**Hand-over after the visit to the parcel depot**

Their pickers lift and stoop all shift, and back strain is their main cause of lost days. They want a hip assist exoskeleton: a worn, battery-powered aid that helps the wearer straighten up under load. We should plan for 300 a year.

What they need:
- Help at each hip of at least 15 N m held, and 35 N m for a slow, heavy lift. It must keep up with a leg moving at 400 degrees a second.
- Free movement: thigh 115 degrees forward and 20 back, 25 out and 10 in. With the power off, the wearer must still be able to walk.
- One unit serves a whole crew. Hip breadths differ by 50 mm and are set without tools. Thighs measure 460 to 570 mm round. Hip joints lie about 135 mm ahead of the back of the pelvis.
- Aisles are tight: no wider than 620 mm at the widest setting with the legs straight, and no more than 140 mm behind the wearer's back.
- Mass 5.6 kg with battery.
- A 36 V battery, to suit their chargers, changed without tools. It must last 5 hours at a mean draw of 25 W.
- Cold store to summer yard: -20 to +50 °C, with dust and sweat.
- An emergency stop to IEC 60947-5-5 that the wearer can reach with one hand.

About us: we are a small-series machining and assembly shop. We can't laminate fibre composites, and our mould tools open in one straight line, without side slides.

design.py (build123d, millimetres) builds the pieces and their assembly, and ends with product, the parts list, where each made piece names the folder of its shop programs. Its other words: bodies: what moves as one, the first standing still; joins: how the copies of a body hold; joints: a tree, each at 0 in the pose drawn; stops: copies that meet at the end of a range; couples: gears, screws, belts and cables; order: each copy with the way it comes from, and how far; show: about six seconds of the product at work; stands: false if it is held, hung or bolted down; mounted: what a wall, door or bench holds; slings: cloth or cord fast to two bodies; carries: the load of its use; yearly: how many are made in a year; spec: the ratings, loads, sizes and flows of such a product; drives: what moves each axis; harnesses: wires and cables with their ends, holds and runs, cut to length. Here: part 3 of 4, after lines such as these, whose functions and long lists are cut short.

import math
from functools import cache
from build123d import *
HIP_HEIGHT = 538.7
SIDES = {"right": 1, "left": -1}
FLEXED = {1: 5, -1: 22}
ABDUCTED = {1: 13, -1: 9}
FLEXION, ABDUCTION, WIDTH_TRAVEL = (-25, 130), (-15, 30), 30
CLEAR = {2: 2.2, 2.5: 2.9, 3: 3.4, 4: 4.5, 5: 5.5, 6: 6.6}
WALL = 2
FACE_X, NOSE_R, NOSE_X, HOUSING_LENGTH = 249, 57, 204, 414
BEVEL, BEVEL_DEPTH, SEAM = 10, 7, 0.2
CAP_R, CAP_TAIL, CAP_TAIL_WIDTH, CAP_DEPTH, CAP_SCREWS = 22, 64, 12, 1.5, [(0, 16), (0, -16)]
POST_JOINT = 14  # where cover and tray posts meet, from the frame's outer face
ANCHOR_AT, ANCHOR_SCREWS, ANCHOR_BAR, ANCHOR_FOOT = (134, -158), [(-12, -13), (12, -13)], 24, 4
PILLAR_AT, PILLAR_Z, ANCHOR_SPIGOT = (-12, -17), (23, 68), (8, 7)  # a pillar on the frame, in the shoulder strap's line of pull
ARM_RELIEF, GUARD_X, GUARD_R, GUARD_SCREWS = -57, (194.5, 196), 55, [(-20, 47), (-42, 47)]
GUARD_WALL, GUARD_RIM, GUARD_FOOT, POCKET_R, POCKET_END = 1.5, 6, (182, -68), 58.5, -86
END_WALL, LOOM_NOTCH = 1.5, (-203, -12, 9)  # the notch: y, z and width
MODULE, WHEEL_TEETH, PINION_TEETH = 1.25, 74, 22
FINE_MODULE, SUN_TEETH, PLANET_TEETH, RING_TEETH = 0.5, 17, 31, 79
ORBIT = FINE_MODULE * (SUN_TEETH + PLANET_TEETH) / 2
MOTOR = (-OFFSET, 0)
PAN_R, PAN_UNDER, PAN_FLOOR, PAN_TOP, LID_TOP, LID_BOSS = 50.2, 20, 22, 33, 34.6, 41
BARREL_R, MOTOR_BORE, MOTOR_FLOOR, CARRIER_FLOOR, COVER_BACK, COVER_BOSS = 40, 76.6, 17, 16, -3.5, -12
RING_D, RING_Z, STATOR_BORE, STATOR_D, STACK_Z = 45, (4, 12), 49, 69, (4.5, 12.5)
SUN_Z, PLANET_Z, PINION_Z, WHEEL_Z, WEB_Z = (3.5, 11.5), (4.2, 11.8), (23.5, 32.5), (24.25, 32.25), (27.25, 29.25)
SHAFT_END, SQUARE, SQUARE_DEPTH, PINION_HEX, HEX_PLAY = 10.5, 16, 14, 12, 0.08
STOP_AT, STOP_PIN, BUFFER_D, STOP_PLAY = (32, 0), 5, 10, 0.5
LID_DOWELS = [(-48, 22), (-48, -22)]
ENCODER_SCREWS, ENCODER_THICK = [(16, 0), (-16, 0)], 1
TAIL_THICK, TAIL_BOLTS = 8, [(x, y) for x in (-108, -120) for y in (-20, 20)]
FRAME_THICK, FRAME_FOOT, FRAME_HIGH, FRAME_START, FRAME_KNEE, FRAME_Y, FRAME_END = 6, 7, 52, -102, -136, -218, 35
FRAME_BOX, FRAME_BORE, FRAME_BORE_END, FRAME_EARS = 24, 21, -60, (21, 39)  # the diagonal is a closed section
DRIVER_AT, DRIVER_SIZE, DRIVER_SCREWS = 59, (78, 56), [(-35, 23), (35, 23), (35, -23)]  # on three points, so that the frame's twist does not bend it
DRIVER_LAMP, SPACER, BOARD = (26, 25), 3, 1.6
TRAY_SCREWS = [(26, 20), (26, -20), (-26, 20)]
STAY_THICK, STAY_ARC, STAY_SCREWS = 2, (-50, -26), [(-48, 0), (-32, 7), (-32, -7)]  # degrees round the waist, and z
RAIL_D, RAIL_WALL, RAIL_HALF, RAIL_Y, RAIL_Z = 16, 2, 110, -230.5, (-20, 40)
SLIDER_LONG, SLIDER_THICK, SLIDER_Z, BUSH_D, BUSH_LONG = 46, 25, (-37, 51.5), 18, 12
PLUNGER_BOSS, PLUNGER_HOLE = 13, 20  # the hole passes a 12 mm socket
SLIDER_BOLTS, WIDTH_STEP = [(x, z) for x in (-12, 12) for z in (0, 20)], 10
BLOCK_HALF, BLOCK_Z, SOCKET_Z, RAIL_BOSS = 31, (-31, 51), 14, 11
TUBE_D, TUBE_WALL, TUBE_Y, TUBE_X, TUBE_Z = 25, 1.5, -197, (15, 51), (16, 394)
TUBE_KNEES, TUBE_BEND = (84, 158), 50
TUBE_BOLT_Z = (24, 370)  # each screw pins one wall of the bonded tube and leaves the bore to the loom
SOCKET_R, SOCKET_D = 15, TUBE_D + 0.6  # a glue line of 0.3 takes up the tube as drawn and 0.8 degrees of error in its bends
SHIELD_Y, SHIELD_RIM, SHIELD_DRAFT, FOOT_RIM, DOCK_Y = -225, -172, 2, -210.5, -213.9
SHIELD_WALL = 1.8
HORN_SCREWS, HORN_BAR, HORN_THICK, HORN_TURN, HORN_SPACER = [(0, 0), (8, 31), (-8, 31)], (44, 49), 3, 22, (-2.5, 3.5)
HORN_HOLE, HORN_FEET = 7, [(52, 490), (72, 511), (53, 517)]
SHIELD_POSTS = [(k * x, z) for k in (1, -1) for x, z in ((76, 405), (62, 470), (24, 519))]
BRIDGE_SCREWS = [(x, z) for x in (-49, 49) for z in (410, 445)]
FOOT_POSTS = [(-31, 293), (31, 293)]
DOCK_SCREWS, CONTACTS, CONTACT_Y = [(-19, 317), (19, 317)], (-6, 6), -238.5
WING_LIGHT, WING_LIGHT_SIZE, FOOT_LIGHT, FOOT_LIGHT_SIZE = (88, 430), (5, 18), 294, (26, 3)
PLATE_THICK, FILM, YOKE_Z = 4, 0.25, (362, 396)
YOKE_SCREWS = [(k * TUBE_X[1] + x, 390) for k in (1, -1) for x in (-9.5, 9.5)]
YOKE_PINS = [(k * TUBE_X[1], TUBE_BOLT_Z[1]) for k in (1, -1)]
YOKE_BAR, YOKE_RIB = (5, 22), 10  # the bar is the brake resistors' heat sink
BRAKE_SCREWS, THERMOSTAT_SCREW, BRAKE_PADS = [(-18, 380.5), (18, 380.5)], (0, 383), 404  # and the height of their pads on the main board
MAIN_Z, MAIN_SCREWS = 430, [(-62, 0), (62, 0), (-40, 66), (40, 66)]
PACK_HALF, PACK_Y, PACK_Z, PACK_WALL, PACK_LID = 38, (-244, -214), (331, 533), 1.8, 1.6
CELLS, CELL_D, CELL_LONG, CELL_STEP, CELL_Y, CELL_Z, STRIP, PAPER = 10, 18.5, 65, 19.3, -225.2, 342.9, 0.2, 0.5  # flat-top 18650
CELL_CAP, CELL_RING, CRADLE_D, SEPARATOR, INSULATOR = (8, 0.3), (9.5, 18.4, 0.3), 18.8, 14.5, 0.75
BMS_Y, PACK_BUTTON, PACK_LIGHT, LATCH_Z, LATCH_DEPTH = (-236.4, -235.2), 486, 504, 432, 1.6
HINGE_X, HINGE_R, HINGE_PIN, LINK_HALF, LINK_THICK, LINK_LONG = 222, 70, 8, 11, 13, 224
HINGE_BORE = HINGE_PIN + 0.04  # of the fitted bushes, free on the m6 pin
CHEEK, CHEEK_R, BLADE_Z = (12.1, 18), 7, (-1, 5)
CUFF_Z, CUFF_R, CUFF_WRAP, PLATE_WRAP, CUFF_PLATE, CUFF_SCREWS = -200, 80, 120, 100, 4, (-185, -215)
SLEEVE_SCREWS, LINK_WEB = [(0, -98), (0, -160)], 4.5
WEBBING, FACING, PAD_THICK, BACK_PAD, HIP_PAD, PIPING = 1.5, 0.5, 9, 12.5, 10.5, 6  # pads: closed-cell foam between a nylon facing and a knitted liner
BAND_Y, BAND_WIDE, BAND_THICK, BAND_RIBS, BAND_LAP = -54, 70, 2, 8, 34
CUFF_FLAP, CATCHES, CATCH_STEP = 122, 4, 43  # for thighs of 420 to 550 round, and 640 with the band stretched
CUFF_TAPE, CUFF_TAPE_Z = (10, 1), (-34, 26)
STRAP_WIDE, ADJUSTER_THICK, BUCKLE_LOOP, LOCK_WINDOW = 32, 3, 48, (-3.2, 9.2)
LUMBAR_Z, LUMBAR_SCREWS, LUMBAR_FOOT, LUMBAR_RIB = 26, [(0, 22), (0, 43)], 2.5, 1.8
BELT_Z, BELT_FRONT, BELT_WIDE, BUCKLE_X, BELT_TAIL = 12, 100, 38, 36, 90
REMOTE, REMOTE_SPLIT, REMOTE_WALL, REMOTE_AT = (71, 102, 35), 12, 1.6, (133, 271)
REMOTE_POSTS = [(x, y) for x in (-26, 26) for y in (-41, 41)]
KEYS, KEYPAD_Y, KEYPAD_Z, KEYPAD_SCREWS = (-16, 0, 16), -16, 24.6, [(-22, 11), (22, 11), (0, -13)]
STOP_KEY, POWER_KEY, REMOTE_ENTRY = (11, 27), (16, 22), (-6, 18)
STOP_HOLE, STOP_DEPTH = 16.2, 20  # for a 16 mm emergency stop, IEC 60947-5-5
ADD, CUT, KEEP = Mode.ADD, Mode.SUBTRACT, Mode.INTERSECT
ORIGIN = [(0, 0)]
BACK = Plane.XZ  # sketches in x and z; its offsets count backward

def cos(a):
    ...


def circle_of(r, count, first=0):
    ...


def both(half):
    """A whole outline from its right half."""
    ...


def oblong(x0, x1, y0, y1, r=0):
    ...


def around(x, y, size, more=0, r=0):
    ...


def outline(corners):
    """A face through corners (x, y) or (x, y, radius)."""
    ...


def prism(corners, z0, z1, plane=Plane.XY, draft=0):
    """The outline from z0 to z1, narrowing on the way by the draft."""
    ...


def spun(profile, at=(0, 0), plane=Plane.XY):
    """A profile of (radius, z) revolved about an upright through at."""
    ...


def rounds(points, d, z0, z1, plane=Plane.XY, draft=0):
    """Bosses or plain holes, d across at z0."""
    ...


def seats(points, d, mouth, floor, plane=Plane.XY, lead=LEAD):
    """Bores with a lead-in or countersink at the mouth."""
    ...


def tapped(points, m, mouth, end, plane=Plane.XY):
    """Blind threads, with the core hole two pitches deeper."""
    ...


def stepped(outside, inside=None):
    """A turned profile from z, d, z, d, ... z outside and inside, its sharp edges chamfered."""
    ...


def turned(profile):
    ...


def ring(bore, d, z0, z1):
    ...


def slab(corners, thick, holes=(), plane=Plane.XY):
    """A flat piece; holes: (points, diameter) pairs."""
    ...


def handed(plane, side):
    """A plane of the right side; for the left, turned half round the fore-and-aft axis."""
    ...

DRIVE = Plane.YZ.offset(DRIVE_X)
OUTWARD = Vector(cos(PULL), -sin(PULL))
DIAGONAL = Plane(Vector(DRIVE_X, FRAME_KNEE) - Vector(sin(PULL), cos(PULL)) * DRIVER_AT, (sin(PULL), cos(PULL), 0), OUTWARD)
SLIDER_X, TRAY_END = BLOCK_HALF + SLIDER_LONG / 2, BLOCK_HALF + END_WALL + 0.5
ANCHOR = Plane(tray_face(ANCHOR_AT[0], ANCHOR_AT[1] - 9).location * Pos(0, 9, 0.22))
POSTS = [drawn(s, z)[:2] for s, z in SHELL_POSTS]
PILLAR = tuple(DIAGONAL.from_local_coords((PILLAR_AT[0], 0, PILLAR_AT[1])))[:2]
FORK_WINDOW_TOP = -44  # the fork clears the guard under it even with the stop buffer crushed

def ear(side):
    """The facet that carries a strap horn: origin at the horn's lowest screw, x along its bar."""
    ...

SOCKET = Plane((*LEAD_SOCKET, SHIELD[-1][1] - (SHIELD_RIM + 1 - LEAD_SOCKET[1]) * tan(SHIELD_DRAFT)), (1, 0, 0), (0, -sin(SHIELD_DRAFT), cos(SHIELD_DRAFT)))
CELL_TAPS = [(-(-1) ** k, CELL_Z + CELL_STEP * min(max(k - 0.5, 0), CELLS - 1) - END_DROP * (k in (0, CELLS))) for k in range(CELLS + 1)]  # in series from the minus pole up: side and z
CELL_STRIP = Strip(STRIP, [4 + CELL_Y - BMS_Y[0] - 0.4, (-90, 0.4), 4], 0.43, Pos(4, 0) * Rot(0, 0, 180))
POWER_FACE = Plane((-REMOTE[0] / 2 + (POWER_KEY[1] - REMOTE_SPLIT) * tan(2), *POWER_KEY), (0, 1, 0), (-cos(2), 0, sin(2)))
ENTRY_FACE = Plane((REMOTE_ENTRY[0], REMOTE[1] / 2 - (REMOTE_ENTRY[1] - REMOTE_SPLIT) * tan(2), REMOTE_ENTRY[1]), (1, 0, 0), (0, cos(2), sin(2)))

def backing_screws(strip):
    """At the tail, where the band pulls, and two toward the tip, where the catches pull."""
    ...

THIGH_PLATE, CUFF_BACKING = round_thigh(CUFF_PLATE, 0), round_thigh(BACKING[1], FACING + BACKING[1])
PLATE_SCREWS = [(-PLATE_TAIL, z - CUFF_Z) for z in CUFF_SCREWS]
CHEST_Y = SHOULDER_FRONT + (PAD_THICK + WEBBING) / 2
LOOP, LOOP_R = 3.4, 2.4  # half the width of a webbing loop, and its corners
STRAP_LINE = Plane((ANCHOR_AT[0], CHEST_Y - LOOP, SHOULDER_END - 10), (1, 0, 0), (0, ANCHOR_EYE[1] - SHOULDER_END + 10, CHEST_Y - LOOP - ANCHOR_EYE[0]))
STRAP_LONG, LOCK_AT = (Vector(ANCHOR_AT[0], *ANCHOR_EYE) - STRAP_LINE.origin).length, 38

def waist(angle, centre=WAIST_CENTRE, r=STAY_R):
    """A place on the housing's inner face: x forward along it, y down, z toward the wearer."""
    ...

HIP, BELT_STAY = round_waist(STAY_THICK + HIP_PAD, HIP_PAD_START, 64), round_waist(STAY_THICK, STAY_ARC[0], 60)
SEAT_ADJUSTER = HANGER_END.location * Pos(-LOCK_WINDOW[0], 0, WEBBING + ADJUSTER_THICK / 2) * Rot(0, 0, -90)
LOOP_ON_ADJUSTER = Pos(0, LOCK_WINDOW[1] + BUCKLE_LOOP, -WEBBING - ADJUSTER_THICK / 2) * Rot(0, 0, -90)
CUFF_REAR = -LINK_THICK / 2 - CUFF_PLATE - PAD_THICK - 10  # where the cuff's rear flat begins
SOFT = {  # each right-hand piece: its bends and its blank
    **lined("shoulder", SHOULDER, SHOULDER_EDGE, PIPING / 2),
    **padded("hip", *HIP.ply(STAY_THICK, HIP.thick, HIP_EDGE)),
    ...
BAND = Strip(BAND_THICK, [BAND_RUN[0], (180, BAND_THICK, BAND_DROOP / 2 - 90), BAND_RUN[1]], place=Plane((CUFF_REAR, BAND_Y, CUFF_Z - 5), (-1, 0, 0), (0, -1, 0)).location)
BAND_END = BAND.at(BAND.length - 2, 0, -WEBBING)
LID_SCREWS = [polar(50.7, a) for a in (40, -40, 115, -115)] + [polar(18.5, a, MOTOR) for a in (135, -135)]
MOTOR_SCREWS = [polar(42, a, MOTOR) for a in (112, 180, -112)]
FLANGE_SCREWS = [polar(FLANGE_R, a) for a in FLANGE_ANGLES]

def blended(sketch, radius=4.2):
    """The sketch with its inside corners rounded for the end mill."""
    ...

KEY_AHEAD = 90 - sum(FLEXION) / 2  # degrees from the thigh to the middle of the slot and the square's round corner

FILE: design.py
@cache
def make_slider():
    x, y, boss = SLIDER_LONG / 2, SLIDER_THICK / 2, SLIDER_Z[1] - RAIL_Z[1]
    low, high = RAIL_Z[0] + boss, RAIL_Z[1] - boss
    with BuildPart() as slider:
        add(prism([(y, RAIL_Z[0] - 4, 4), (y, SLIDER_Z[1], 12), (-boss, SLIDER_Z[1], boss), (-boss, high, 10.5), (y - 8, high, 5.2), (y - 8, low, 5.2), (-boss, low, 10.5),
                   (-boss, RAIL_Z[0] - 4, 6), (-PLUNGER_BOSS / 2, RAIL_Z[0] - 10, 5.2), (-PLUNGER_BOSS / 2, SLIDER_Z[0]), (PLUNGER_BOSS / 2, SLIDER_Z[0]), (PLUNGER_BOSS / 2, RAIL_Z[0] - 10, 5.2)], -x, x, Plane.YZ))
        add([prism(oblong(k * PLUNGER_BOSS / 2, k * x, -y, y), SLIDER_Z[0], RAIL_Z[0] - boss) for k in (1, -1)], mode=CUT)
        add(prism(oblong(-6.5, 6.5, low + 5.5, high - 5.5, 5.2), -y, y, BACK), mode=CUT)
        add([bore for k in (1, -1) for bore in seats([(0, z) for z in RAIL_Z], BUSH_D, k * x, 0, Plane.YZ)], mode=CUT)
        add(rounds(SLIDER_BOLTS, 5, -y, 0, BACK) + rounds(ORIGIN, 8, SLIDER_Z[0], RAIL_Z[0]), mode=CUT)
    return slider.part


RAIL = stepped((-RAIL_HALF, RAIL_D, RAIL_HALF))
CLIP_X, CLIP_GROOVE = BLOCK_HALF + SLIDER_LONG + WIDTH_TRAVEL, (15.2, 1.1)  # DIN 471
INDEX_HOLES = [(k * (SLIDER_X + step), 0) for k in (1, -1) for step in range(0, WIDTH_TRAVEL + 1, WIDTH_STEP)]


@cache
def make_width_rail():  # ground, 16 h8 as coated
    with BuildPart() as rail:
        add(spun(RAIL, plane=Plane.YZ))
        add(rounds(ORIGIN, RAIL_D - 2 * RAIL_WALL, -RAIL_HALF, RAIL_HALF, Plane.YZ), mode=CUT)
        add([spun(oblong(CLIP_GROOVE[0] / 2, 9, k * CLIP_X, k * (CLIP_X + CLIP_GROOVE[1])), plane=Plane.YZ) for k in (1, -1)], mode=CUT)
        add(rounds(INDEX_HOLES, 4.2, -RAIL_D, 0) + rounds(ORIGIN, 4, -RAIL_D, RAIL_D, BACK), mode=CUT)
    return rail.part


def tube_sockets(x, mouth, floor, end):
    places = [(k * x, TUBE_Y) for k in (1, -1)]
    return seats(places, SOCKET_D, mouth, floor, lead=0.5) + rounds(places, 20, floor, end)


BLOCK_WEB = RAIL_Y + RAIL_BOSS - 2.5  # the floor of its pockets
BLOCK_SCREWS = [(k * TUBE_X[0], TUBE_BOLT_Z[0]) for k in (1, -1)]


def make_centre_block():
    rear, front, face, side = RAIL_Y - RAIL_BOSS, RAIL_Y + RAIL_BOSS, TUBE_Y + SOCKET_R, TUBE_X[0] + SOCKET_R
    with BuildPart() as block:
        add(prism([(rear, BLOCK_Z[0], 10.5), (front, BLOCK_Z[0], 10.5), (front, BLOCK_Z[1]), (rear, BLOCK_Z[1], 10.5)], -BLOCK_HALF, BLOCK_HALF, Plane.YZ))
        add(prism(both([(side, front - 1), (side, front), (20, front, 5.2), (20, TUBE_Y - 14.8, 5.2), (side, TUBE_Y - 5.5, 12), (side, face, 14.5)]), SOCKET_Z, BLOCK_Z[1]))
        add(rounds([(0, front + 6.5)], 12, SOCKET_Z, BLOCK_Z[1]), mode=CUT)
        for k in (1, -1):  # pockets
            add(prism(oblong(k * 2, k * (BLOCK_HALF - 3), RAIL_Z[0] + 10.5, RAIL_Z[1] - 10.5, 4.5), -rear, -BLOCK_WEB, BACK), mode=CUT)
        add(tube_sockets(TUBE_X[0], BLOCK_Z[1], TUBE_Z[0], SOCKET_Z), mode=CUT)
        add(seats([(RAIL_Y, z) for z in RAIL_Z], RAIL_D + 0.05, BLOCK_HALF, -BLOCK_HALF, Plane.YZ), mode=CUT)
        add(rounds([(0, z) for z in RAIL_Z], 4, -rear, -front - 1, BACK), mode=CUT)
        add(rounds(BLOCK_SCREWS, 5, -TUBE_Y, -BLOCK_WEB, BACK) + tapped(LUMBAR_SCREWS, 4, -face, 7 - face, BACK), mode=CUT)
    return block.part


def make_spine_yoke():
    inner, outer, rear, bar = TUBE_X[1] - SOCKET_R, TUBE_X[1] + SOCKET_R, TUBE_Y - SOCKET_R, SHIELD_RIM - YOKE_BAR[0]
    with BuildPart() as yoke:
        add(prism(both([(inner, bar, 6.2), (inner, rear, SOCKET_R), (outer, rear, SOCKET_R), (outer, SHIELD_RIM, 1)]), *YOKE_Z))
        with BuildSketch(Plane.XY.offset(YOKE_Z[0])):  # below the upper screws, each socket is a sleeve with a rib
            add(outline(oblong(-outer - 1, outer + 1, rear - 1, SHIELD_RIM)))
            for k in (1, -1):
                with BuildSketch(mode=Mode.PRIVATE) as sleeve:
                    Circle(SOCKET_R)
                    add(outline(oblong(-YOKE_RIB / 2, YOKE_RIB / 2, 0, SHIELD_RIM - TUBE_Y + 1)))
                add(Pos(k * TUBE_X[1], TUBE_Y) * blended(sleeve), mode=CUT)
        extrude(amount=YOKE_Z[1] - YOKE_Z[0] - 12, mode=CUT)
        add(prism(oblong(6 - inner, inner - 6, bar, SHIELD_RIM), YOKE_Z[1] - YOKE_BAR[1], YOKE_Z[1]))
        add(tube_sockets(TUBE_X[1], YOKE_Z[0], TUBE_Z[1], YOKE_Z[1]), mode=CUT)
        add(rounds(YOKE_PINS, 5, -SHIELD_RIM, -TUBE_Y, BACK) + tapped(YOKE_SCREWS, 5, -SHIELD_RIM, 9.5 - SHIELD_RIM, BACK), mode=CUT)
        add(rounds([*BRAKE_SCREWS, THERMOSTAT_SCREW], 3, -SHIELD_RIM, -bar, BACK), mode=CUT)
    return yoke.part


TUBE_PATH = [(TUBE_X[0], TUBE_Z[0]), (TUBE_X[0], TUBE_KNEES[0]), (TUBE_X[1], TUBE_KNEES[1]), (TUBE_X[1], TUBE_Z[1])]


@cache
def make_spine_tube():
    with BuildPart() as tube:
        with BuildLine(BACK):
            FilletPolyline(*TUBE_PATH, radius=TUBE_BEND)
        with BuildSketch(Plane((TUBE_X[0], 0, TUBE_Z[0]))):
            Circle(TUBE_D / 2)
            Circle(TUBE_D / 2 - TUBE_WALL, mode=CUT)
        sweep()
        add(rounds(list(zip(TUBE_X, TUBE_BOLT_Z)), CLEAR[5], -TUBE_D, TUBE_D, BACK), mode=CUT)
    return tube.part


# ---------------------------------------------------------------- bare boards

MAIN_BOARD = both([(44, -29, 2), (44, -9, 1), (91, -9, 2), (91, 9, 2), (46, 9, 1), (46, 72, 2)])
DRIVER_BOARD = around(0, 0, DRIVER_SIZE, r=3)
ENCODER_BOARD = oblong(-31, 19.5, -8, 8, 2)
LAMP_BOARD = around(0, 0, (32, 10), r=1)
KEYPAD_BOARD = around(0, 0, (54, 34), r=2)
PROTECTION_BOARD = oblong(0.4 - CELL_LONG / 2, CELL_LONG / 2 - 0.4, PACK_Z[0] + 3, 515, 1)


def make_main_board():
    return slab(MAIN_BOARD, BOARD, [(MAIN_SCREWS, 3.2)])


@cache
def make_driver_board():
    return slab(DRIVER_BOARD, BOARD, [(DRIVER_SCREWS, 3.2), ([(-34.6, 0)], 3)])  # and the peg of the loom socket


@cache
def make_encoder_board():
    return slab(ENCODER_BOARD, ENCODER_THICK, [(ENCODER_SCREWS, CLEAR[2])])


def make_protection_board():
    return slab(PROTECTION_BOARD, BMS_Y[1] - BMS_Y[0])


def make_lamp_board():
    return slab(LAMP_BOARD, BOARD)


def make_keypad_board():
    return slab(KEYPAD_BOARD, BOARD, [(KEYPAD_SCREWS, 2.7)])


# ---------------------------------------------------------------- bought parts, to their catalogue sizes

HEADS = {"ISO4762": {2: (3.8, 2, 1.5), 2.5: (4.5, 2.5, 2), 3: (5.5, 3, 2.5), 5: (8.5, 5, 4)},
         "ISO7380": {2.5: (4.7, 1.4, 1.5), 3: (5.7, 1.65, 2), 4: (7.6, 2.2, 2.5), 5: (9.5, 2.75, 3)},
         "ISO7045": {2: (4, 1.6, 1.3)}, "ISO10642": {6: (13.4, 3.7, 4)}, "TAPPING": {2.2: (4.2, 1.8, 1.3), 2.9: (5.5, 2.4, 2)}}
BEARINGS = {"6805": (25, 28.8, 37, 7), "6803": (17, 19.9, 26, 5), "6802": (15, 17.9, 24, 5), "688": (8, 10.6, 16, 5), "686": (6, 8.2, 13, 5), "684": (4, 5.6, 9, 4)}


@cache
def make_screw(name):
    standard, size = name.split()
    m, long = map(float, size.lstrip("M").split("x"))
    d, high, key = HEADS[standard][m]
    head = {"ISO4762": [(m / 2, 0), (d / 2, 0), (d / 2, high, m / 10), (0, high)], "ISO10642": [(m / 2, -high), (d / 2, 0), (0, 0)]}.get(
        standard, [(m / 2, 0), (d / 2, 0), (d / 2, high * 0.45, high / 3), (d / 4, high), (0, high)])
    with BuildPart() as screw:
        add(turned([(0, -long), (m * 0.38, -long), (m / 2, m * 0.12 - long), *head]))
        add(prism(circle_of(key / 2 / cos(30), 6), head[-1][1] - 0.6 * high, head[-1][1]), mode=CUT)
    return screw.part


@cache
def make_nut(m, flats, high):
    return slab(circle_of(flats / 2 / cos(30), 6), high, [(ORIGIN, m)])


@cache
def make_lock_nut(m, flats, body, high):
    with BuildPart() as nut:
        add([make_nut(m, flats, body), turned([(m / 2, body), (0.47 * flats, body), (0.4 * flats, high), (m / 2, high)])])
    return nut.part


@cache
def make_race(name, outer):
    bore, middle, d, wide = BEARINGS[name]
    return turned(stepped((0, d, wide), (0, middle + 0.2, wide)) if outer else stepped((0, middle, wide), (0, bore, wide)))


@cache
def make_pin(d, long):
    return turned(stepped((0, d, long)))


@cache
def make_sleeve(bore, d, long):
    return ring(bore, d, 0, long)


@cache
def make_insert():
    return ring(3, 4, -4, 0)


@cache
def make_pillar():
    long = PILLAR_Z[1] - PILLAR_Z[0]
    with BuildPart() as pillar:
        add([prism(circle_of(3.5 / cos(30), 6), 0, long), *rounds(ORIGIN, 4, -6, 0)])
        add(rounds(ORIGIN, 4, long - 8, long), mode=CUT)
    return pillar.part

@cache
def make_hinge_bush():
    return turned([(HINGE_BORE / 2, -8.5), (5, -8.5), (5, 0), (7.5, 0), (7.5, 1), (HINGE_BORE / 2, 1)])


@cache
def make_stator():
    with BuildPart() as stator:
        with BuildSketch(Plane.XY.offset(STACK_Z[0])):
            Circle(STATOR_D / 2)
            Circle(STATOR_BORE / 2, mode=CUT)
            with PolarLocations(31.5, 36, 5):
                Rectangle(9, 0.8, mode=CUT)
        extrude(amount=STACK_Z[1] - STACK_Z[0])
        with Locations((0, 0, sum(STACK_Z) / 2)), PolarLocations(30.2, 36):
            Box(5.6, 3.6, 12.4)
    return stator.part


@cache
def make_magnet_ring():
    with BuildPart() as rotor:
        add(ring(72, 75, 2, 13))
        with Locations((0, 0, sum(STACK_Z) / 2)), PolarLocations(35.6, 42):
            Box(1.2, 4.2, STACK_Z[1] - STACK_Z[0])
    return rotor.part


@cache
def make_circlip():
    with BuildPart() as clip:
        add(ring(15.2, 19.6, 0, 1))
        add(prism(oblong(0, 12, -1, 1), 0, 1), mode=CUT)
    return clip.part


@cache
def make_plunger_body():
    with BuildPart() as body:
        add(ring(4.1, 8, 0, 8))
        add(prism(circle_of(6 / cos(30), 6), -6, 0))
        add(rounds(ORIGIN, 4.1, -6, 0), mode=CUT)
    return body.part


@cache
def make_plunger_pin():
    return turned(stepped((-18, 11, -14, 7.5, -6, 4, 13)))


@cache
def make_thermal_pad():  # as squeezed, from 3.5
    return slab(around(0, 0, (30, FRAME_BOX), r=2), SPACER)


@cache
def make_grommet(bore, waist, d, wall):
    return turned([(bore / 2, -wall - 1.5), (d / 2, -wall - 1.5), (d / 2, -wall), (waist / 2, -wall), (waist / 2, 0), (d / 2, 0), (d / 2 - 1, 3), (bore / 2, 3)])


@cache
def make_cell():
    (cap, proud), r = CELL_CAP, CELL_D / 2
    return turned([(0, 0), (r, 0, 0.4), (r, CELL_LONG - proud, 0.4), (cap / 2, CELL_LONG - proud), (cap / 2, CELL_LONG), (0, CELL_LONG)])


@cache
def make_gauge_switch():
    with BuildPart() as switch:
        add([prism(around(0, 0, (6, 6)), 0, 3.5), *rounds(ORIGIN, 3.5, 0, 4.3)])
    return switch.part


@cache
def make_contact_socket():
    return slab(around(0, 0, (4.2, 4.2)), 10, [(ORIGIN, 3)])


@cache
def make_power_package(wide, above, below, tab, pitch, reach):
    """TO-247 or TO-220 about its screw, its leads cranked down onto the main board."""
    pad = SPACER + BOARD - YOKE_BAR[0]
    crank = [(below - 1, 2.2), (below + 3, 2.2), (reach - 2, pad), (reach + 1.5, pad)]
    with BuildPart() as package:
        add([prism(oblong(-wide / 2, wide / 2, -above, below), 0, tab), prism(oblong(-wide / 2, wide / 2, 3.6, below), 0, 5)])
        add([prism(crank + [(y, z + 0.6) for y, z in crank[::-1]], k * pitch / 2 - 0.6, k * pitch / 2 + 0.6, Plane.YZ) for k in (1, -1)])
        add(rounds(ORIGIN, 3.6, 0, 5), mode=CUT)
    return package.part


def make_lead_socket():
    return turned([(0, -14), (4.5, -14), (4.5, 0), (5.5, 0), (5.5, 1.2), (3.5, 1.2), (3.5, -8), (0, -8)])


def make_lead_plug():  # its sprung latch sleeve presses into the socket
    return turned([(0, -8), (3.51, -8), (3.51, 1.4), (4.8, 1.4), (4.8, 15), (4.2, 15), (4.2, 17), (4.6, 17), (4.6, 27), (3.2, 44), (0, 44)])


def make_power_button():
    return turned([(0, -14), (3.5, -14), (3.5, 0), (6, 0), (6, 2.5, 1.2), (0, 2.5)])


def make_stop_button():
    return turned([(0, -STOP_DEPTH), (7.4, -STOP_DEPTH), (7.4, -10), (8, -10), (8, 0), (10, 0), (10, 11), (15, 12), (15, 20, 5), (0, 20)])


@cache
def make_ladder_lock(wide, thick):
    with BuildPart() as lock:
        add(prism(oblong(-wide / 2 - 4.5, wide / 2 + 4.5, -19, 16, 4), -thick / 2, thick / 2))
        add([prism(oblong(-wide / 2 - 1, wide / 2 + 1, a, b, 1), -3, 3) for a, b in (LOCK_WINDOW, (-15, -9))], mode=CUT)
    return lock.part


@cache
def make_strap_slide():
    plies = 2 * WEBBING + SEAM
    with BuildPart() as slide:
        add(prism(around(0, 0, (18, STRAP_WIDE + 7), r=3), -1.6, plies + 1.6))
        add([prism(around(0, 0, (30, STRAP_WIDE + 1)), 0, plies), *(prism(around(x, 0, (4, STRAP_WIDE + 1)), -3, 6) for x in (-4, 4))], mode=CUT)
    return slide.part


def make_buckle(tongue):
    with BuildPart() as buckle:
        add([prism(oblong(-14, 10, -22.5, 22.5, 2), -2.6, 2.6), prism(oblong(8, 13 if tongue else 34, -23, 23, 2), -4.5, 4.5)])
        add([prism(oblong(a, b, -19.5, 19.5, 0.4), -3, 3) for a, b in ((-10, -5), (1, 7))], mode=CUT)  # adjuster bars
        if tongue:
            add([prism(around(22, y, (22, 5), r=2), -2.3, 2.3) for y in (-16, 0, 16)])
        else:
            add([prism(oblong(12, 35, -19, 19), -2.7, 2.7), prism(oblong(14, 26, -24, 24), -2.7, 2.7)], mode=CUT)
    return buckle.part


# ---------------------------------------------------------------- where each copy goes, in the order of assembly

WORLD = Pos(0, 0, HIP_HEIGHT)
X, Y, Z = Vector(1, 0, 0), Vector(0, 1, 0), Vector(0, 0, 1)
FLIP = Rot(180, 0, 0)
AT, BODIES, JOINS, ORDER, JOINTS, STOPS, COUPLES, DRIVES = {}, {"trunk": []}, [], [], [], [], [], []


def world(point):
    return [round(v, 3) for v in Vector(point) + WORLD.position]


def way(vector):
    return [round(v, 5) for v in Vector(vector)]


def copies(piece, body, places):
    names = []
    for place in places if isinstance(places, list) else [places]:
        AT.setdefault(piece, []).append(WORLD * place)
        names.append(f"{piece}-{len(AT[piece])}")
    BODIES.setdefault(body, []).extend(names)
    return names


def put(steps, piece, body, places, comes=None, join=None, travel=60, **words):
    """One step of the order: new copies, the way they come from, and the copy that they are joined to and how."""
    names = copies(piece, body, places)
    steps.append({"put": names, **({"from": way(comes), "travel": travel} if comes is not None else {}), **words})
    JOINS.extend([name, *join] for name in names if join)
    return names if isinstance(places, list) else names[0]


def put_group(steps, name, group, comes, travel=60):
    steps += [{"group": name, "steps": group}, {"put": ["@" + name], "from": way(comes), "travel": travel}]


def put_bearing(steps, size, place, comes, seat_body, shaft_body, tight, ring="inner"):
    """One ring is pressed home, by a sleeve on that ring; the other slides. Journals are k5, drawn at their nominal size"""
    rings = {name: copies(f"Bearing {size} {name}", body, place)[0] for name, body in (("outer", seat_body), ("inner", shaft_body))}
    steps.append({"put": list(rings.values()), "from": way(comes), "travel": 40})
    JOINS.append([rings[ring], tight, "press"])


def put_adjuster(steps, body, place, comes, cloth):
    """A ladder lock on a loop of webbing that is sewn to the cloth."""
    lock = put(steps, "Strap adjuster", body, place, comes, travel=15)
    JOINS.append([put(steps, "Buckle loop", body, place * LOOP_ON_ADJUSTER, join=(cloth, "sew"), in_place="threaded"), lock, "tie"])
    return lock


def spots(frame, points, z, turn=Location()):
    frame = frame.location if isinstance(frame, Plane) else frame
    return [frame * Pos(x, y, z) * turn for x, y in points]


def sided(place, side, about="x", middle=0.0):
    """A place on the right; for the left its image, for a piece that is symmetric or mirrored across that axis of its own."""
    if isinstance(place, list):
        return [sided(p, side, about, middle) for p in place]
    if side > 0:
        return place
    p = Plane(place * Pos(0, 0, middle))
    return Plane(image(p.origin, -1), image(p.x_dir, -1) * (-1 if about == "x" else 1), image(p.z_dir, -1) * (-1 if about == "z" else 1)).location * Pos(0, 0, -middle)


def image(vector, side):
    x, y, z = Vector(vector)
    return Vector(side * x, y, z)


def meshed(count, angle, toward, other):
    """The angle of a wheel with other teeth that lies toward that side of one with count teeth."""
    return toward + 180 - (180 - count * (toward - angle)) / other


def hinge(name, on, moves, at, axis=X, **words):
    JOINTS.append({"name": name, "type": "hinge", "on": on, "moves": moves, "at": world(at), "axis": way(axis), **words})


def build_drive(hand, side):
    """Gear case, motor, both gear stages, encoders, hip frame and driver of one side."""
    hip, arm, cage, rotor = (f"{hand} {body}" for body in ("hip unit", "hip output", "carrier", "rotor"))
    base, out = handed(DRIVE, side).location, X * side
    motor, key = base * Pos(*MOTOR), side * (FLEXED[side] - 90 + KEY_AHEAD)
    shaft_at = base * Rot(0, 0, key)
    turn = meshed(WHEEL_TEETH, key, 180, PINION_TEETH)
    cage_at = motor * Rot(0, 0, turn)
    rolled = [(turn + 120 * k) * (1 - RING_TEETH / PLANET_TEETH) for k in range(3)]
    planets_at = [motor * Pos(*p) * Rot(0, 0, a) for p, a in zip(circle_of(ORBIT, 3, turn), rolled)]
    sun_at = motor * Rot(0, 0, meshed(PLANET_TEETH, rolled[0], turn + 180, SUN_TEETH))

    steps = []
    case = put(steps, "Gear case", hip, base)
    annulus = put(steps, "Ring gear", hip, motor, -out, (case, "press"))
    stator = put(steps, "Motor stator", hip, motor, -out, (case, "glue"))
    stop = put(steps, "Stop pin", hip, base * Pos(*STOP_AT, 13), out, (case, "press"))
    put(steps, "Stop buffer", hip, base * Pos(*STOP_AT, PAN_FLOOR), out, (stop, "press"))
    put(steps, "Lid dowel", hip, spots(base, LID_DOWELS, 27.5), out, (case, "press"))

    group = []
    carrier = put(group, "Planet carrier", cage, cage_at)
    put_bearing(group, "684", cage_at * Pos(0, 0, 12), -out, cage, rotor, carrier, "outer")
    pins = put(group, "Planet pin", cage, [at * Pos(0, 0, 1.6) for at in planets_at], -out, (carrier, "press"))
    planets = []
    for k, at in enumerate(planets_at, 1):
        put(group, "Needle cage", f"{hand} planet {k}", at * Pos(0, 0, 4.5), -out)
        planets.append(put(group, "Planet gear", f"{hand} planet {k}", at, -out))
    plate = put(group, "Carrier ring", cage, cage_at * Pos(0, 0, 2), -out)
    JOINS.extend([pin, plate, "press"] for pin in pins)
    put_group(steps, f"{hand} planet set", group, -out)
    put_bearing(steps, "6802", motor * Pos(0, 0, 17), out, hip, cage, carrier)
    pinion = put(steps, "Pinion", cage, cage_at, out, (carrier, "glue"))  # the hexagon drives; retaining compound fills its play
    put_bearing(steps, "688", motor * Pos(0, 0, PAN_TOP), out, hip, cage, carrier)

    group = []
    shaft = put(group, "Hip shaft", arm, shaft_at)
    wheel = put(group, "Hip wheel", arm, shaft_at, out)
    put(group, "Wheel screw, thread lock", arm, spots(shaft_at, FLANGE_SCREWS, WEB_Z[1]), out)
    put_bearing(group, "6805", base * Pos(0, 0, 15), -out, hip, arm, shaft)
    put_bearing(group, "6803", base * Pos(0, 0, PAN_TOP), out, hip, arm, shaft)
    put(group, "Encoder magnet", arm, shaft_at * Pos(0, 0, 36.5), out, (shaft, "glue"))
    put_group(steps, f"{hand} output", group, out)
    put(steps, "Lip seal", hip, base * Pos(0, 0, SHAFT_END + 0.3), -out, (case, "press"))
    put(steps, "Gear lid", hip, base, out)
    put(steps, "Case screw, thread lock", hip, spots(base, LID_SCREWS, LID_TOP), out)

    group = []
    bell = put(group, "Rotor bell", rotor, sun_at)
    sun = put(group, "Sun shaft", rotor, sun_at, out, (bell, "press"))
    magnets = put(group, "Motor rotor", rotor, sun_at, out, (bell, "glue"))
    put_bearing(group, "686", motor * Pos(0, 0, -7), -out, hip, rotor, sun)
    put_group(steps, f"{hand} rotor", group, -out)
    put(steps, "Motor cover", hip, base, -out)
    put(steps, "Case screw, thread lock", hip, spots(base, MOTOR_SCREWS, COVER_BACK, FLIP), -out)
    put(steps, "Encoder magnet", rotor, sun_at * Pos(0, 0, -9.5), -out, (sun, "glue"))
    for at, comes in ((base * Pos(0, 0, LID_BOSS + ENCODER_THICK) * FLIP, out), (motor * Pos(0, 0, COVER_BOSS - ENCODER_THICK), -out)):
        put(steps, "Encoder board", hip, at, comes)
        put(steps, "Encoder screw, thread lock", hip, spots(at, ENCODER_SCREWS, 0, FLIP), comes)

    deck = handed(DIAGONAL, side)
    frame = put(steps, "Hip frame", hip, deck.location, -out)
    put(steps, "Frame screw, thread lock", hip, spots(base, TAIL_BOLTS, -FRAME_THICK, FLIP), -out, travel=25)
    put(steps, "Anchor pillar", hip, sided(Pos(*PILLAR, PILLAR_Z[0]), side), Z)
    put(steps, "Thermal pad", hip, deck.location * Pos(12, 0), deck.z_dir, (frame, "glue"))
    put(steps, "Spacer", hip, spots(deck, DRIVER_SCREWS, 0), deck.z_dir)
    put(steps, "Driver board", hip, deck.offset(SPACER).location, deck.z_dir)
    put(steps, "Driver screw, thread lock", hip, spots(deck, DRIVER_SCREWS, SPACER + BOARD), deck.z_dir)

    hinge(f"{hand} hip", hip, arm, base.position, range=[a - FLEXED[side] for a in FLEXION])
    hinge(cage, hip, cage, motor.position)
    hinge(rotor, hip, rotor, motor.position)
    COUPLES.append({"follows": cage, "drive": f"{hand} hip", "ratio": -WHEEL_TEETH / PINION_TEETH, "between": [pinion, wheel]})
    for k, (planet, at) in enumerate(zip(planets, planets_at), 1):
        hinge(f"{hand} planet {k}", cage, f"{hand} planet {k}", at.position)
        COUPLES.append({"follows": f"{hand} planet {k}", "drive": cage, "ratio": -RING_TEETH / PLANET_TEETH, "between": [planet, annulus], "planet": True})
    COUPLES.append({"follows": rotor, "drive": cage, "ratio": 1 + RING_TEETH / SUN_TEETH, "between": [sun, planets[0]], "planet": True})
    DRIVES.append({"joint": f"{hand} hip", "by": [stator, magnets], "rated": 17.5, "peak": 42, "speed": 500, "brake": False})
    return steps


def build_spine():
    block = put(ORDER, "Centre block", "trunk", Location())
    put(ORDER, "Width rail", "trunk", [Pos(0, RAIL_Y, z) for z in RAIL_Z], X, (block, "glue"), 200)
    put(ORDER, "Rail pin", "trunk", spots(BACK, [(0, z) for z in RAIL_Z], -RAIL_Y - 11), -Y, (block, "press"))
    tubes = put(ORDER, "Spine tube", "trunk", [sided(Pos(0, TUBE_Y), side, "y") for side in SIDES.values()], Z, (block, "glue"))  # gap-filling epoxy for 120 C, at both ends, cured in a jig
    put(ORDER, "Frame screw, thread lock", "trunk", spots(BACK, BLOCK_SCREWS, -BLOCK_WEB), -Y)
    yoke = put(ORDER, "Spine yoke", "trunk", Location(), Z)
    JOINS.extend([tube, yoke, "glue"] for tube in tubes)
    front = -SHIELD_RIM - PLATE_THICK
    put(ORDER, "Back plate", "trunk", BACK.offset(front).location, Y)
    put(ORDER, "Screw M5x12, thread lock", "trunk", spots(BACK, YOKE_SCREWS, front, FLIP), Y)
    put(ORDER, "Yoke bolt, thread lock", "trunk", spots(BACK, YOKE_PINS, front, FLIP), Y)
    board = BACK.offset(-SHIELD_RIM).location * Pos(0, MAIN_Z)
    put(ORDER, "Screw M3x14, thread lock", "trunk", spots(board, MAIN_SCREWS, -PLATE_THICK, FLIP), Y)
    put(ORDER, "Spacer", "trunk", spots(board, MAIN_SCREWS, 0), -Y)
    put(ORDER, "Main board", "trunk", board * Pos(0, 0, SPACER), -Y)
    put(ORDER, "Lock nut M3", "trunk", spots(board, MAIN_SCREWS, SPACER + BOARD), -Y)
    bar = BACK.offset(YOKE_BAR[0] - SHIELD_RIM)  # on thermal paste; the leads are soldered once the screws are tight
    for piece, screw, points, tab in (("Brake resistor", "Driver screw, thread lock", BRAKE_SCREWS, 5), ("Thermostat", "Screw M3x6, thread lock", [THERMOSTAT_SCREW], 1.3)):
        put(ORDER, piece, "trunk", spots(bar, points, 0), -Y, ("Main board-1", "solder"))
        put(ORDER, screw, "trunk", spots(bar, points, tab), -Y)
    for hand, side in SIDES.items():
        group, feet = [], [(side * x, z) for x, z in HORN_FEET]
        horn = put(group, f"{hand.title()} horn block", "trunk", Location())
        put(group, "Insert M3", "trunk", spots(BACK, feet, -SHIELD_RIM, FLIP), Y, (horn, "press"))  # heat-set
        put(group, "Insert M3", "trunk", spots(ear(side), HORN_SCREWS, HORN_SPACER[0]), ear(side).z_dir, (horn, "press"))
        put_group(ORDER, f"{hand} horn block", group, -Y)
        put(ORDER, "Screw M3x8, thread lock", "trunk", spots(BACK, feet, front, FLIP), Y)


def build_hip(hand, side):
    """The slider on its rails, the drive, and the shells round them."""
    hip, out, centre, outward = f"{hand} hip unit", X * side, Pos(side * SLIDER_X, RAIL_Y), image(OUTWARD, side)
    group = []
    slider = put(group, "Slider", hip, centre)
    for k in (1, -1):
        put(group, "Slide bush", hip, spots(centre * Plane.YZ.location, [(0, z) for z in RAIL_Z], k * (SLIDER_LONG - BUSH_LONG - 1) / 2 - BUSH_LONG / 2), X * k, (slider, "press"))
    unit = build_drive(hand, side)
    put_group(unit, f"{hand} slider", group, -Y)
    put(unit, "Frame screw, thread lock", hip, spots(centre * BACK.location, SLIDER_BOLTS, -SLIDER_THICK / 2 - FRAME_FOOT, FLIP), Y)
    group = []
    tray = put(group, f"{hand.title()} hip tray", hip, Location())
    up = image(ANCHOR.z_dir, side)
    put(group, f"{hand.title()} strap anchor", hip, sided(ANCHOR.location, side), up)
    put(group, "Screw M3x12", hip, sided(spots(ANCHOR, ANCHOR_SCREWS, ANCHOR_FOOT), side), up)
    put(group, "Lock nut M3", hip, sided(spots(ANCHOR, ANCHOR_SCREWS, -WALL - 0.22, FLIP), side), -up, travel=10)
    put(group, "Insert M3", hip, sided(spots(Plane.YZ, GUARD_SCREWS, NOSE_X, FLIP), side), -out, (tray, "press"))  # heat-set
    put(group, "Insert M3", hip, sided(Pos(*GUARD_FOOT, FORK_WINDOW_TOP) * FLIP, side), -Z, (tray, "press"))
    put_group(unit, f"{hand} tray", group, -outward, 90)
    put(unit, "Screw M4x8, thread lock", hip, sided(spots(DIAGONAL, TRAY_SCREWS, -FRAME_THICK - WALL, FLIP), side), -outward)
    put(unit, "Anchor screw, thread lock", hip, sided(Pos(*PILLAR, PILLAR_Z[1] + ANCHOR_SPIGOT[1]), side), Z)
    put_group(ORDER, f"{hand} hip", unit, out, 110)
    put(ORDER, "Loom grommet", "trunk", Pos(side * TUBE_X[0], TUBE_Y, SOCKET_Z) * FLIP, -Z, ("Centre block-1", "snap"), 20)  # closed round the loom once it is drawn in
    put(ORDER, "Loom grommet", "trunk", Pos(side * TUBE_X[1], TUBE_Y, YOKE_Z[1]), Z, ("Spine yoke-1", "snap"), 15)
    put(ORDER, "Tray end wall", hip, sided(Plane.YZ.offset(TRAY_END - END_WALL).location, side, "z", END_WALL / 2), Y, (tray, "glue"))  # a fillet of elastic sealant
    clips = put(ORDER, "Circlip", "trunk", sided(spots(Plane.YZ, [(RAIL_Y, z) for z in RAIL_Z], CLIP_X), side), out, travel=10)
    JOINS.extend([clip, f"Width rail-{k}", "snap"] for k, clip in enumerate(clips, 1))
    JOINTS.append(width := {"name": f"{hand} width", "type": "slide", "on": "trunk", "moves": hip, "at": world(centre.position + Z * RAIL_Z[0]), "axis": way(out),
                            "range": [0, WIDTH_TRAVEL], "after": {f"{hand} plunger": 5}})
    STOPS.extend({"joint": f"{hand} width", "at": at, "between": [slider, other]} for at, other in ((0, "Centre block-1"), (WIDTH_TRAVEL, clips[0])))
    group = []
    cover = put(group, f"{hand.title()} hip cover", hip, Location())
    put(group, "Insert M3", hip, sided(spots(DIAGONAL, POSTS, POST_JOINT, FLIP), side), -outward, (cover, "press"))  # heat-set
    put(group, f"{hand.title()} light pipe", hip, Location(), -outward, (cover, "glue"))
    put_group(ORDER, f"{hand} cover", group, outward)
    put(ORDER, "Screw M3x6, thread lock", hip, sided(spots(DIAGONAL, POSTS, POST_JOINT - WALL, FLIP), side), -outward)
    put(ORDER, "Hip cap", hip, handed(Plane.XY, side).location, out)
    put(ORDER, "Cap screw, thread lock", hip, spots(handed(Plane.YZ, side), CAP_SCREWS, FACE_X - 0.4), out)
    at = centre * Pos(0, 0, SLIDER_Z[0])
    plunger = copies("Plunger body", hip, at) + copies("Plunger pin", f"{hand} plunger", at)
    ORDER.append({"put": plunger, "from": way(-Z), "travel": 30})
    JOINTS.append({"name": f"{hand} plunger", "type": "slide", "on": hip, "moves": f"{hand} plunger", "at": world(at.position), "axis": way(-Z), "range": [0, 5]})
    width["holds_by"] = [plunger[1], "Width rail-1"]


def build_back():
    """The back cover with all that it carries, and the battery."""
    group = []
    cover = put(group, "Back cover", "trunk", Location())
    put(group, "Insert M3", "trunk", spots(BACK, SHIELD_POSTS, -SHIELD_RIM, FLIP), Y, (cover, "press"))  # heat-set
    put(group, "Insert M3", "trunk", spots(BACK, BRIDGE_SCREWS, -SHIELD_Y), -Y, (cover, "press"))  # heat-set
    put(group, "Wing window", "trunk", [sided(Pos(0, 0, WING_LIGHT[1]), k, "z") for k in (1, -1)], -Y, (cover, "glue"))
    window = put(group, "Foot window", "trunk", Location(), -Y, (cover, "glue"))
    put(group, "Lamp board", "trunk", BACK.location * Pos(0, FOOT_LIGHT, 218 - BOARD), Y, (window, "glue"))
    put(group, "Vent grille", "trunk", Location(), -Y, (cover, "glue"))
    put(group, "Lead socket", "trunk", SOCKET.location, SOCKET.z_dir)
    put(group, "Socket nut", "trunk", SOCKET.offset(-SHIELD_WALL).location * FLIP, -SOCKET.z_dir, travel=14)
    dock = []
    block = put(dock, "Battery dock", "trunk", Location())
    put(dock, "Contact pin", "trunk", [Pos(x, CONTACT_Y, 325) for x in CONTACTS], Z, (block, "glue"))  # potted, with a pack as the jig
    put_group(group, "dock", dock, -Y)
    put(group, "Tapping screw 2.9", "trunk", spots(BACK, DOCK_SCREWS, -DOCK_Y - SHIELD_WALL, FLIP), Y)
    put_group(ORDER, "back cover", group, -Y, 80)
    put(ORDER, "Screw M3x8, thread lock", "trunk", spots(BACK, SHIELD_POSTS, -SHIELD_RIM - PLATE_THICK, FLIP), Y)
    for face in (ear(1), ear(-1)):
        put(ORDER, "Horn spacer", "trunk", spots(face, HORN_SCREWS, HORN_SPACER[0]), face.z_dir)
        put(ORDER, "Strap horn", "trunk", face.offset(HORN_SPACER[1]).location, face.z_dir)
        put(ORDER, "Screw M3x14, thread lock", "trunk", spots(face, HORN_SCREWS, HORN_SPACER[1] + HORN_THICK), face.z_dir)
    put(ORDER, "Foot liner", "trunk", Location(), path=[[0, 8, 0], [0, 0, -6], [0, 60, 0]])
    put(ORDER, "Tapping screw 2.9", "trunk", spots(BACK, FOOT_POSTS, -FOOT_RIM - 1.5, FLIP), Y)
    bridge = put(ORDER, "Battery bridge", "trunk", Location(), -Y)
    put(ORDER, "Screw M3x12", "trunk", spots(BACK, BRIDGE_SCREWS, 233), -Y)

    cells, row = [], []
    bms = put(cells, "Protection board", "trunk", BACK.offset(-BMS_Y[1]).location)
    put(cells, "Contact socket", "trunk", [Pos(x, CONTACT_Y, PACK_Z[0] + 3) for x in CONTACTS], -Y, (bms, "solder"))
    switch = put(cells, "Gauge switch", "trunk", BACK.location * Pos(0, PACK_BUTTON, -BMS_Y[0]), -Y, (bms, "solder"))
    sheet = put(cells, "Cell insulator", "trunk", BACK.offset(-BMS_Y[1] - INSULATOR).location, Y, (bms, "glue"))
    put(cells, "Cell separator", "trunk", [Pos(0, BMS_Y[1] + INSULATOR, z - PAPER / 2) for _, z in CELL_TAPS[1:-1]], Y, (sheet, "glue"))
    for k in range(CELLS):
        at, group = Pos(0, CELL_Y, CELL_Z + CELL_STEP * k) * handed(Plane.YZ.offset(-CELL_LONG / 2), (-1) ** k).location, []
        row.append(put(group, "Cell", "trunk", at))
        put(group, "Cell ring", "trunk", at * Pos(0, 0, CELL_LONG - CELL_CAP[1]), X * (-1) ** k, (row[-1], "glue"))
        put_group(cells, f"cell {k + 1}", group, Y)
    for k, (side, z) in enumerate(CELL_TAPS):
        ends = row[max(k - 1, 0):k + 1]
        at = Pos(0, CELL_Y, z) * handed(Plane.YZ.offset(CELL_LONG / 2), side).location * CELL_STRIP.place
        link = put(cells, "Cell link" if len(ends) == 2 else "Cell end tab", "trunk", at, X * side, (bms, "solder"))
        JOINS.extend([link, cell, "weld"] for cell in ends)
    group = []
    case = put(group, "Battery case", "trunk", Location())
    at = BACK.location * Pos(0, PACK_BUTTON, -PACK_Y[0] - PACK_WALL - 1.1)
    button = put(group, "Battery button", "gauge key", at, Y)
    JOINTS.append({"name": "gauge key", "type": "slide", "on": "trunk", "moves": "gauge key", "at": world(at.position), "axis": way(-Y), "range": [0, 0.3], "holds_by": "hand"})
    STOPS.extend({"joint": "gauge key", "at": end, "between": [button, other]} for end, other in ((0, switch), (0.3, case)))
    put(group, "Battery window", "trunk", BACK.location * Pos(0, PACK_LIGHT, -PACK_Y[0] - PACK_WALL), Y, (case, "glue"))
    put_group(group, "cells", cells, Y)
    lid = put(group, "Battery lid", "trunk", Location(), Y, (case, "weld"))  # ultrasonic
    JOINS.extend([cell, lid, "glue"] for cell in row)  # bedded in silicone in the cradles
    put_group(ORDER, "battery", group, Z, 220)
    JOINS.append([case, bridge, "snap"])


def build_thigh(n, hand, side):
    arm, thigh, out = f"{hand} hip output", f"{hand} thigh", X * side
    shaft_at = handed(DRIVE, side).location * Rot(0, 0, side * (FLEXED[side] - 90))
    group = []
    put(group, f"{hand.title()} arm guard", f"{hand} hip unit", Location())
    crank = put(group, f"{hand.title()} output arm", arm, shaft_at, Y, travel=90)
    put_group(ORDER, f"{hand} arm", group, -out)  # the square drives; it slides in with anti-fretting paste
    put(ORDER, "Arm screw, thread lock", arm, shaft_at * Pos(0, 0, BLADE_Z[0]) * FLIP, -out)
    put(ORDER, "Screw M3x12", f"{hand} hip unit", sided(spots(Plane.YZ, GUARD_SCREWS, NOSE_X - 8, FLIP), side), -out)
    put(ORDER, "Screw M3x6, thread lock", f"{hand} hip unit", sided(Pos(*GUARD_FOOT, FORK_WINDOW_TOP - GUARD_WALL) * FLIP, side), -Z)
    knuckle = Pos(HINGE_X, 0) * Rot(FLEXED[side], 0, 0) * Pos(0, 0, -HINGE_R)
    at = knuckle * Rot(0, -ABDUCTED[side], 0)
    ahead, inward, below = (image(v, side) for v in (Plane(at).y_dir, -Plane(at).x_dir, -Plane(at).z_dir))
    group = []
    link = put(group, "Hinge link", thigh, sided(at, side, "y"))
    for k in (1, -1):
        put(group, "Hinge bush", thigh, sided(at * Rot(-90 * k, 0, 0) * Pos(0, 0, LINK_HALF), side), ahead * k, (link, "press"))  # then both are burnished in line to HINGE_BORE
    cover, across = [], at * Plane.YZ.offset(-LINK_THICK / 2).location
    sleeve = put(cover, f"{hand.title()} thigh sleeve", thigh, sided(at, side))
    put(cover, "Insert M3", thigh, sided(spots(across, SLEEVE_SCREWS, LINK_WEB, FLIP), side), inward, (sleeve, "press"))  # heat-set
    put_group(group, f"{hand} sleeve", cover, -inward)
    put(group, "Screw M3x8, thread lock", thigh, sided(spots(across, SLEEVE_SCREWS, 0, FLIP), side), inward)
    plate = put(group, "Thigh plate", thigh, sided(at * THIGH_PLATE.place, side, "y"), inward)
    put(group, "Screw M5x12, thread lock", thigh, sided(spots(at * THIGH_PLATE.place, PLATE_SCREWS, 0, FLIP), side), inward)
    put_group(ORDER, f"{hand} thigh link", group, below)
    put(ORDER, "Hinge pin", arm, sided(knuckle * BACK.location * Pos(0, 0, -CHEEK[1]), side), ahead, (crank, "press"))
    wrap = SOFT[f"{hand} cuff facing"][0]
    group = []
    pad = put(group, f"{hand.title()} cuff facing", thigh, sided(at * wrap.place, side, "y"))
    tapes = put(group, "Cuff tape", thigh, sided([at * Pos(0, 0, z) * SOFT["cuff tape"][0].place for z in CUFF_TAPE_Z], side, "y"), (inward - ahead).normalized(), (pad, "sew"), 20)
    for face in (at * wrap.at(wrap.length - 7.5 - CATCH_STEP * k, 0, FACING) * Pos(6, -5) for k in range(CATCHES)):
        put(group, "Cuff catch", thigh, sided(face, side, "y"), image(Plane(face).z_dir, side), (pad, "sew"), 20)
    band = put(group, f"{hand.title()} thigh band", thigh, sided(at * BAND.place, side, "y"), -ahead, (pad, "sew"))
    hook = put(group, "Band hook", thigh, sided(at * BAND_END, side, "y"), -ahead, (band, "sew"))
    put(group, "Pull tab", thigh, sided(at * BAND_END * SOFT["pull tab"][0].place, side, "y"), join=(hook, "tie"), in_place="threaded")  # sewn to itself round the end bar
    put_adjuster(group, thigh, sided(at * Plane((CUFF_REAR - BAND_LAP / 2, BAND_Y + FACING, CUFF_Z), Z, Y).location * LOOP_ON_ADJUSTER.inverse(), side), ahead, pad)
    put_group(ORDER, f"{hand} cuff", group, (inward - ahead * 1.5).normalized(), 20)
    put(ORDER, "Cuff backing", thigh, sided(at * CUFF_BACKING.place, side, "y"), (inward - ahead).normalized(), travel=20)
    for head in (at * CUFF_BACKING.at(*p) * FLIP for p in backing_screws(CUFF_BACKING)):
        put(ORDER, "Screw M3x6, thread lock", thigh, sided(head, side), image(Plane(head).z_dir, side), travel=20)
    foam = put(ORDER, f"{hand.title()} cuff pad", thigh, sided(at * SOFT[f"{hand} cuff pad"][0].place, side, "y"), below, travel=100)
    JOINS.extend([foam, tape, "glue"] for tape in tapes)
    put(ORDER, f"{hand.title()} cuff liner", thigh, sided(at * SOFT[f"{hand} cuff liner"][0].place, side, "y"), below, (foam, "glue"), 100)
    span = [a - ABDUCTED[side] for a in ABDUCTION]
    hinge(f"{hand} abduction", arm, thigh, image(at.position, side), ahead * -side, range=span, holds_by="load")  # swings freely with the leg
    STOPS.extend({"joint": f"{hand} abduction", "at": a, "between": [link, crank]} for a in span)
    return plate, ahead


REMOTE_FRAME = Plane((REMOTE_AT[0], CHEST_Y + WEBBING / 2 + 0.01, REMOTE_AT[1]), -X, Y).location

def build_harness():
    """Pads and straps, and the hand controller on the right shoulder pad."""
    film = put(ORDER, "Back film", "trunk", BACK.offset(-SHIELD_RIM - PLATE_THICK - FILM).location, Y, ("Back plate-1", "glue"))
    foam = put(ORDER, "Back pad", "trunk", BACK.offset(FACING - SHIELD_RIM - PLATE_THICK - BACK_PAD).location, Y, (film, "glue"))  # hook-and-loop tape, peeled off to reach the screws
    back = put(ORDER, "Back facing", "trunk", BACK.offset(-SHIELD_RIM - PLATE_THICK - BACK_PAD).location, Y, (foam, "glue"))
    cushion = put(ORDER, "Lumbar plate", "trunk", Location(), Y)
    put(ORDER, "Screw M4x8, thread lock", "trunk", spots(BACK, LUMBAR_SCREWS, -TUBE_Y - SOCKET_R - LUMBAR_FOOT, FLIP), Y)
    for ply in ("lumbar pad", "lumbar facing"):  # the pad is on hook-and-loop tape
        cushion = put(ORDER, ply.capitalize(), "trunk", SOFT[ply][0].place, Y, (cushion, "glue"))
    seat = put(ORDER, "Seat strap", "right hip unit", SOFT["seat strap"][0].place, -Y)
    for n, (hand, side) in enumerate(SIDES.items(), 1):
        def slide(name, body, along, z):
            place = sided(SOFT[name][0].at(along, 0, z), side, "y")
            return put(ORDER, "Strap slide", body, place, Plane(place).z_dir, travel=10)

        def strap(name, body, join, own=False):
            piece = f"{hand.title()} {name}" if own else name.capitalize()
            return put(ORDER, piece, body, sided(SOFT[name][0].place, side, "y"), join=join, in_place="threaded")
        hip = f"{hand} hip unit"
        pad = put(ORDER, f"{hand.title()} shoulder facing", "trunk", sided(SOFT["shoulder facing"][0].place, side, "y"), Y, (back, "sew"))
        cushion = pad
        for ply in ("shoulder pad", "shoulder liner"):
            cushion = put(ORDER, f"{hand.title()} {ply}", "trunk", sided(SOFT[ply][0].place, side, "y"), X * side, (cushion, "glue"), 120)
        put(ORDER, f"{hand.title()} piping", "trunk", Location(), join=(pad, "sew"), in_place="threaded")
        keeper = slide("lifter strap", "trunk", SOFT["lifter strap"][0].bends[2][0].position.X - 45, -WEBBING - SEAM)
        lift = strap("lifter strap", "trunk", (pad, "sew"), True)
        JOINS.extend([[lift, f"Strap horn-{n}", "tie"], [lift, keeper, "sew"]])  # wound round the bar, and box-stitched on both sides of the slide
        lock = put(ORDER, "Ladder lock", "trunk", sided(STRAP_LINE.location * Pos(0, -LOCK_AT), side), Y)
        JOINS.append([strap("lock strap", "trunk", (pad, "sew")), lock, "tie"])
        JOINS.append([strap("shoulder webbing", "trunk", None), f"{hand.title()} strap anchor-1", "tie"])  # sewn to itself round the bar; its free end holds in the ladder lock
        inward = -image(OUTWARD, side)
        stay = put(ORDER, f"{hand.title()} belt stay", hip, sided(BELT_STAY.place, side, "y"), inward, travel=20)
        for head in (waist(a) * Pos(0, z, STAY_THICK) for a, z in STAY_SCREWS):
            put(ORDER, "Screw M4x8, thread lock", hip, sided(head, side), image(Plane(head).z_dir, side))
        put(ORDER, "Buckle socket" if side > 0 else "Buckle tongue", hip, sided(Plane((BUCKLE_X, BELT_FRONT + LOOP, BELT_Z), -X, Y).location, side, "y"), Y)
        JOINS.append([strap("belt strap", hip, (stay, "tie")), "Buckle socket-1" if side > 0 else "Buckle tongue-1", "tie"])  # wound round the bar of the buckle's adjuster
        adjuster = put_adjuster(ORDER, hip, sided(SEAT_ADJUSTER, side), -Y, seat)
        hanger = strap("seat hanger", hip, (stay, "tie"), True)  # wound round a bar of the stay and box-stitched, as the belt is
        JOINS.append([hanger, adjuster, "tie"])  # wound round the ladder lock's bar, which pinches its tail
        keeper = slide(f"{hand} cuff strap", hip, 112, 0)
        JOINS.append([strap(f"{hand} cuff strap", hip, (hanger, "sew")), keeper, "sew"])  # the slide is tacked on, and keeps the tail
        cushion = stay  # the pad is on hook-and-loop tape, peeled off to reach the screws
        for ply in ("hip pad", "hip facing"):
            cushion = put(ORDER, ply.capitalize(), hip, sided(SOFT[ply][0].place, side, "y"), inward, (cushion, "glue"), 20)

    group, at = [], REMOTE_FRAME
    lid = put(group, "Controller lid", "trunk", at)
    put(group, "Key mat", "trunk", at * Pos(0, KEYPAD_Y, REMOTE[2] - REMOTE_WALL), -Y)  # its keys flex onto the switches
    put(group, "Keypad board", "trunk", at * Pos(0, KEYPAD_Y, KEYPAD_Z), -Y)
    put(group, "Tapping screw 2.2", "trunk", spots(at * Pos(0, KEYPAD_Y), KEYPAD_SCREWS, KEYPAD_Z, FLIP), -Y)
    for name, nut, face in (("Power button", "Button nut", at * POWER_FACE.location), ("Stop button", "Stop button nut", at * Pos(*STOP_KEY, REMOTE[2]))):
        put(group, name, "trunk", face, Plane(face).z_dir)
        put(group, nut, "trunk", face * Pos(0, 0, -REMOTE_WALL) * FLIP, -Plane(face).z_dir, travel=STOP_DEPTH)
    put(group, "Lead grommet", "trunk", at * ENTRY_FACE.location, Plane(at * ENTRY_FACE.location).z_dir, (lid, "snap"))
    case = put(group, "Controller case", "trunk", at, -Y)
    put(group, "Tapping screw 2.9", "trunk", spots(at, REMOTE_POSTS, REMOTE_SPLIT - 2, FLIP), -Y)
    patch = put(group, "Controller patch", "trunk", at * Pos(10, 12, -WEBBING), -Y, (case, "glue"))
    put_group(ORDER, "controller", group, Y)
    JOINS.append([patch, "Right shoulder facing-1", "sew"])
    put(ORDER, "Lead plug", "trunk", SOCKET.location, SOCKET.z_dir, ("Lead socket-1", "press"))  # a push-pull latch


build_spine()
for hand, side in SIDES.items():
    build_hip(hand, side)
build_back()
CUFFS = [build_thigh(n, hand, side) for n, (hand, side) in enumerate(SIDES.items(), 1)]
build_harness()


# BAT, 36 V 10 A: ten cells, protection board, dock pins, battery harness (AWG16, 12 A), slow 10 A fuse on the main board.
#   The protection board opens at 9.5 A after 1.3 s and at 33 A at once, and has a 15 A fuse behind that.
#   The controller reads the rail's current and holds it under 9 A, or 13 A for under a second; peak torque is for slow lifts.
# VM, 36 V, 4.5 A a side: high-side switch on the main board, a slow 5 A fuse for each loom (AWG18, 9 A), driver's bridge, three motor leads (5 A, 12 A peak).
#   Above 44 V, when the pack refuses charge, a chopper burns the braking power (323 W) in two resistors on the yoke, which the spine tubes cool.
#   A thermistor has the controller brake less from 55 C; at 70 C a thermostat between the resistors opens LOOP, also if the chopper sticks.
# +12V, 0.4 A: converter on the main board, for the lamps, the stop loop and the drivers' standby; each driver makes its gates' 12 V from VM.
# +3V3: a converter on the main board, a regulator on each driver. The power button's latch feeds both converters; off, nothing is fed.
# Encoders on each hip shaft and rotor: six wires each to the driver's SPI ports. The inertial sensor is on the main board.
# Stop button, in the hand controller: one contact opens LOOP from RUN, which cuts VM and PERMIT, the gates' enable; the controller
#   reads the other on KEYS and drops ARM, which also cuts VM. Only the power button arms the rail again. No brakes, no fan.

SIGNAL_COLOURS = ("red", "black", "yellow", "green", "blue", "white")


def socket(board, ref, **more):
    return {"board": board, "ref": ref, **more}


def tag(on, at, out, by="solder", **more):
    return {"on": on, "by": by, "at": world(at), "out": way(out), **more}


def hold(at, along, **by):
    return {**by, "at": world(at), "along": way(along)}


def leads(nets, a, b, size, amps, colours=SIGNAL_COLOURS):
    return [[net, f"{a}.{pin}", f"{b}.{pin}", f"{size} {colour}", amps] for pin, (net, colour) in enumerate(zip(nets, colours), 1)]
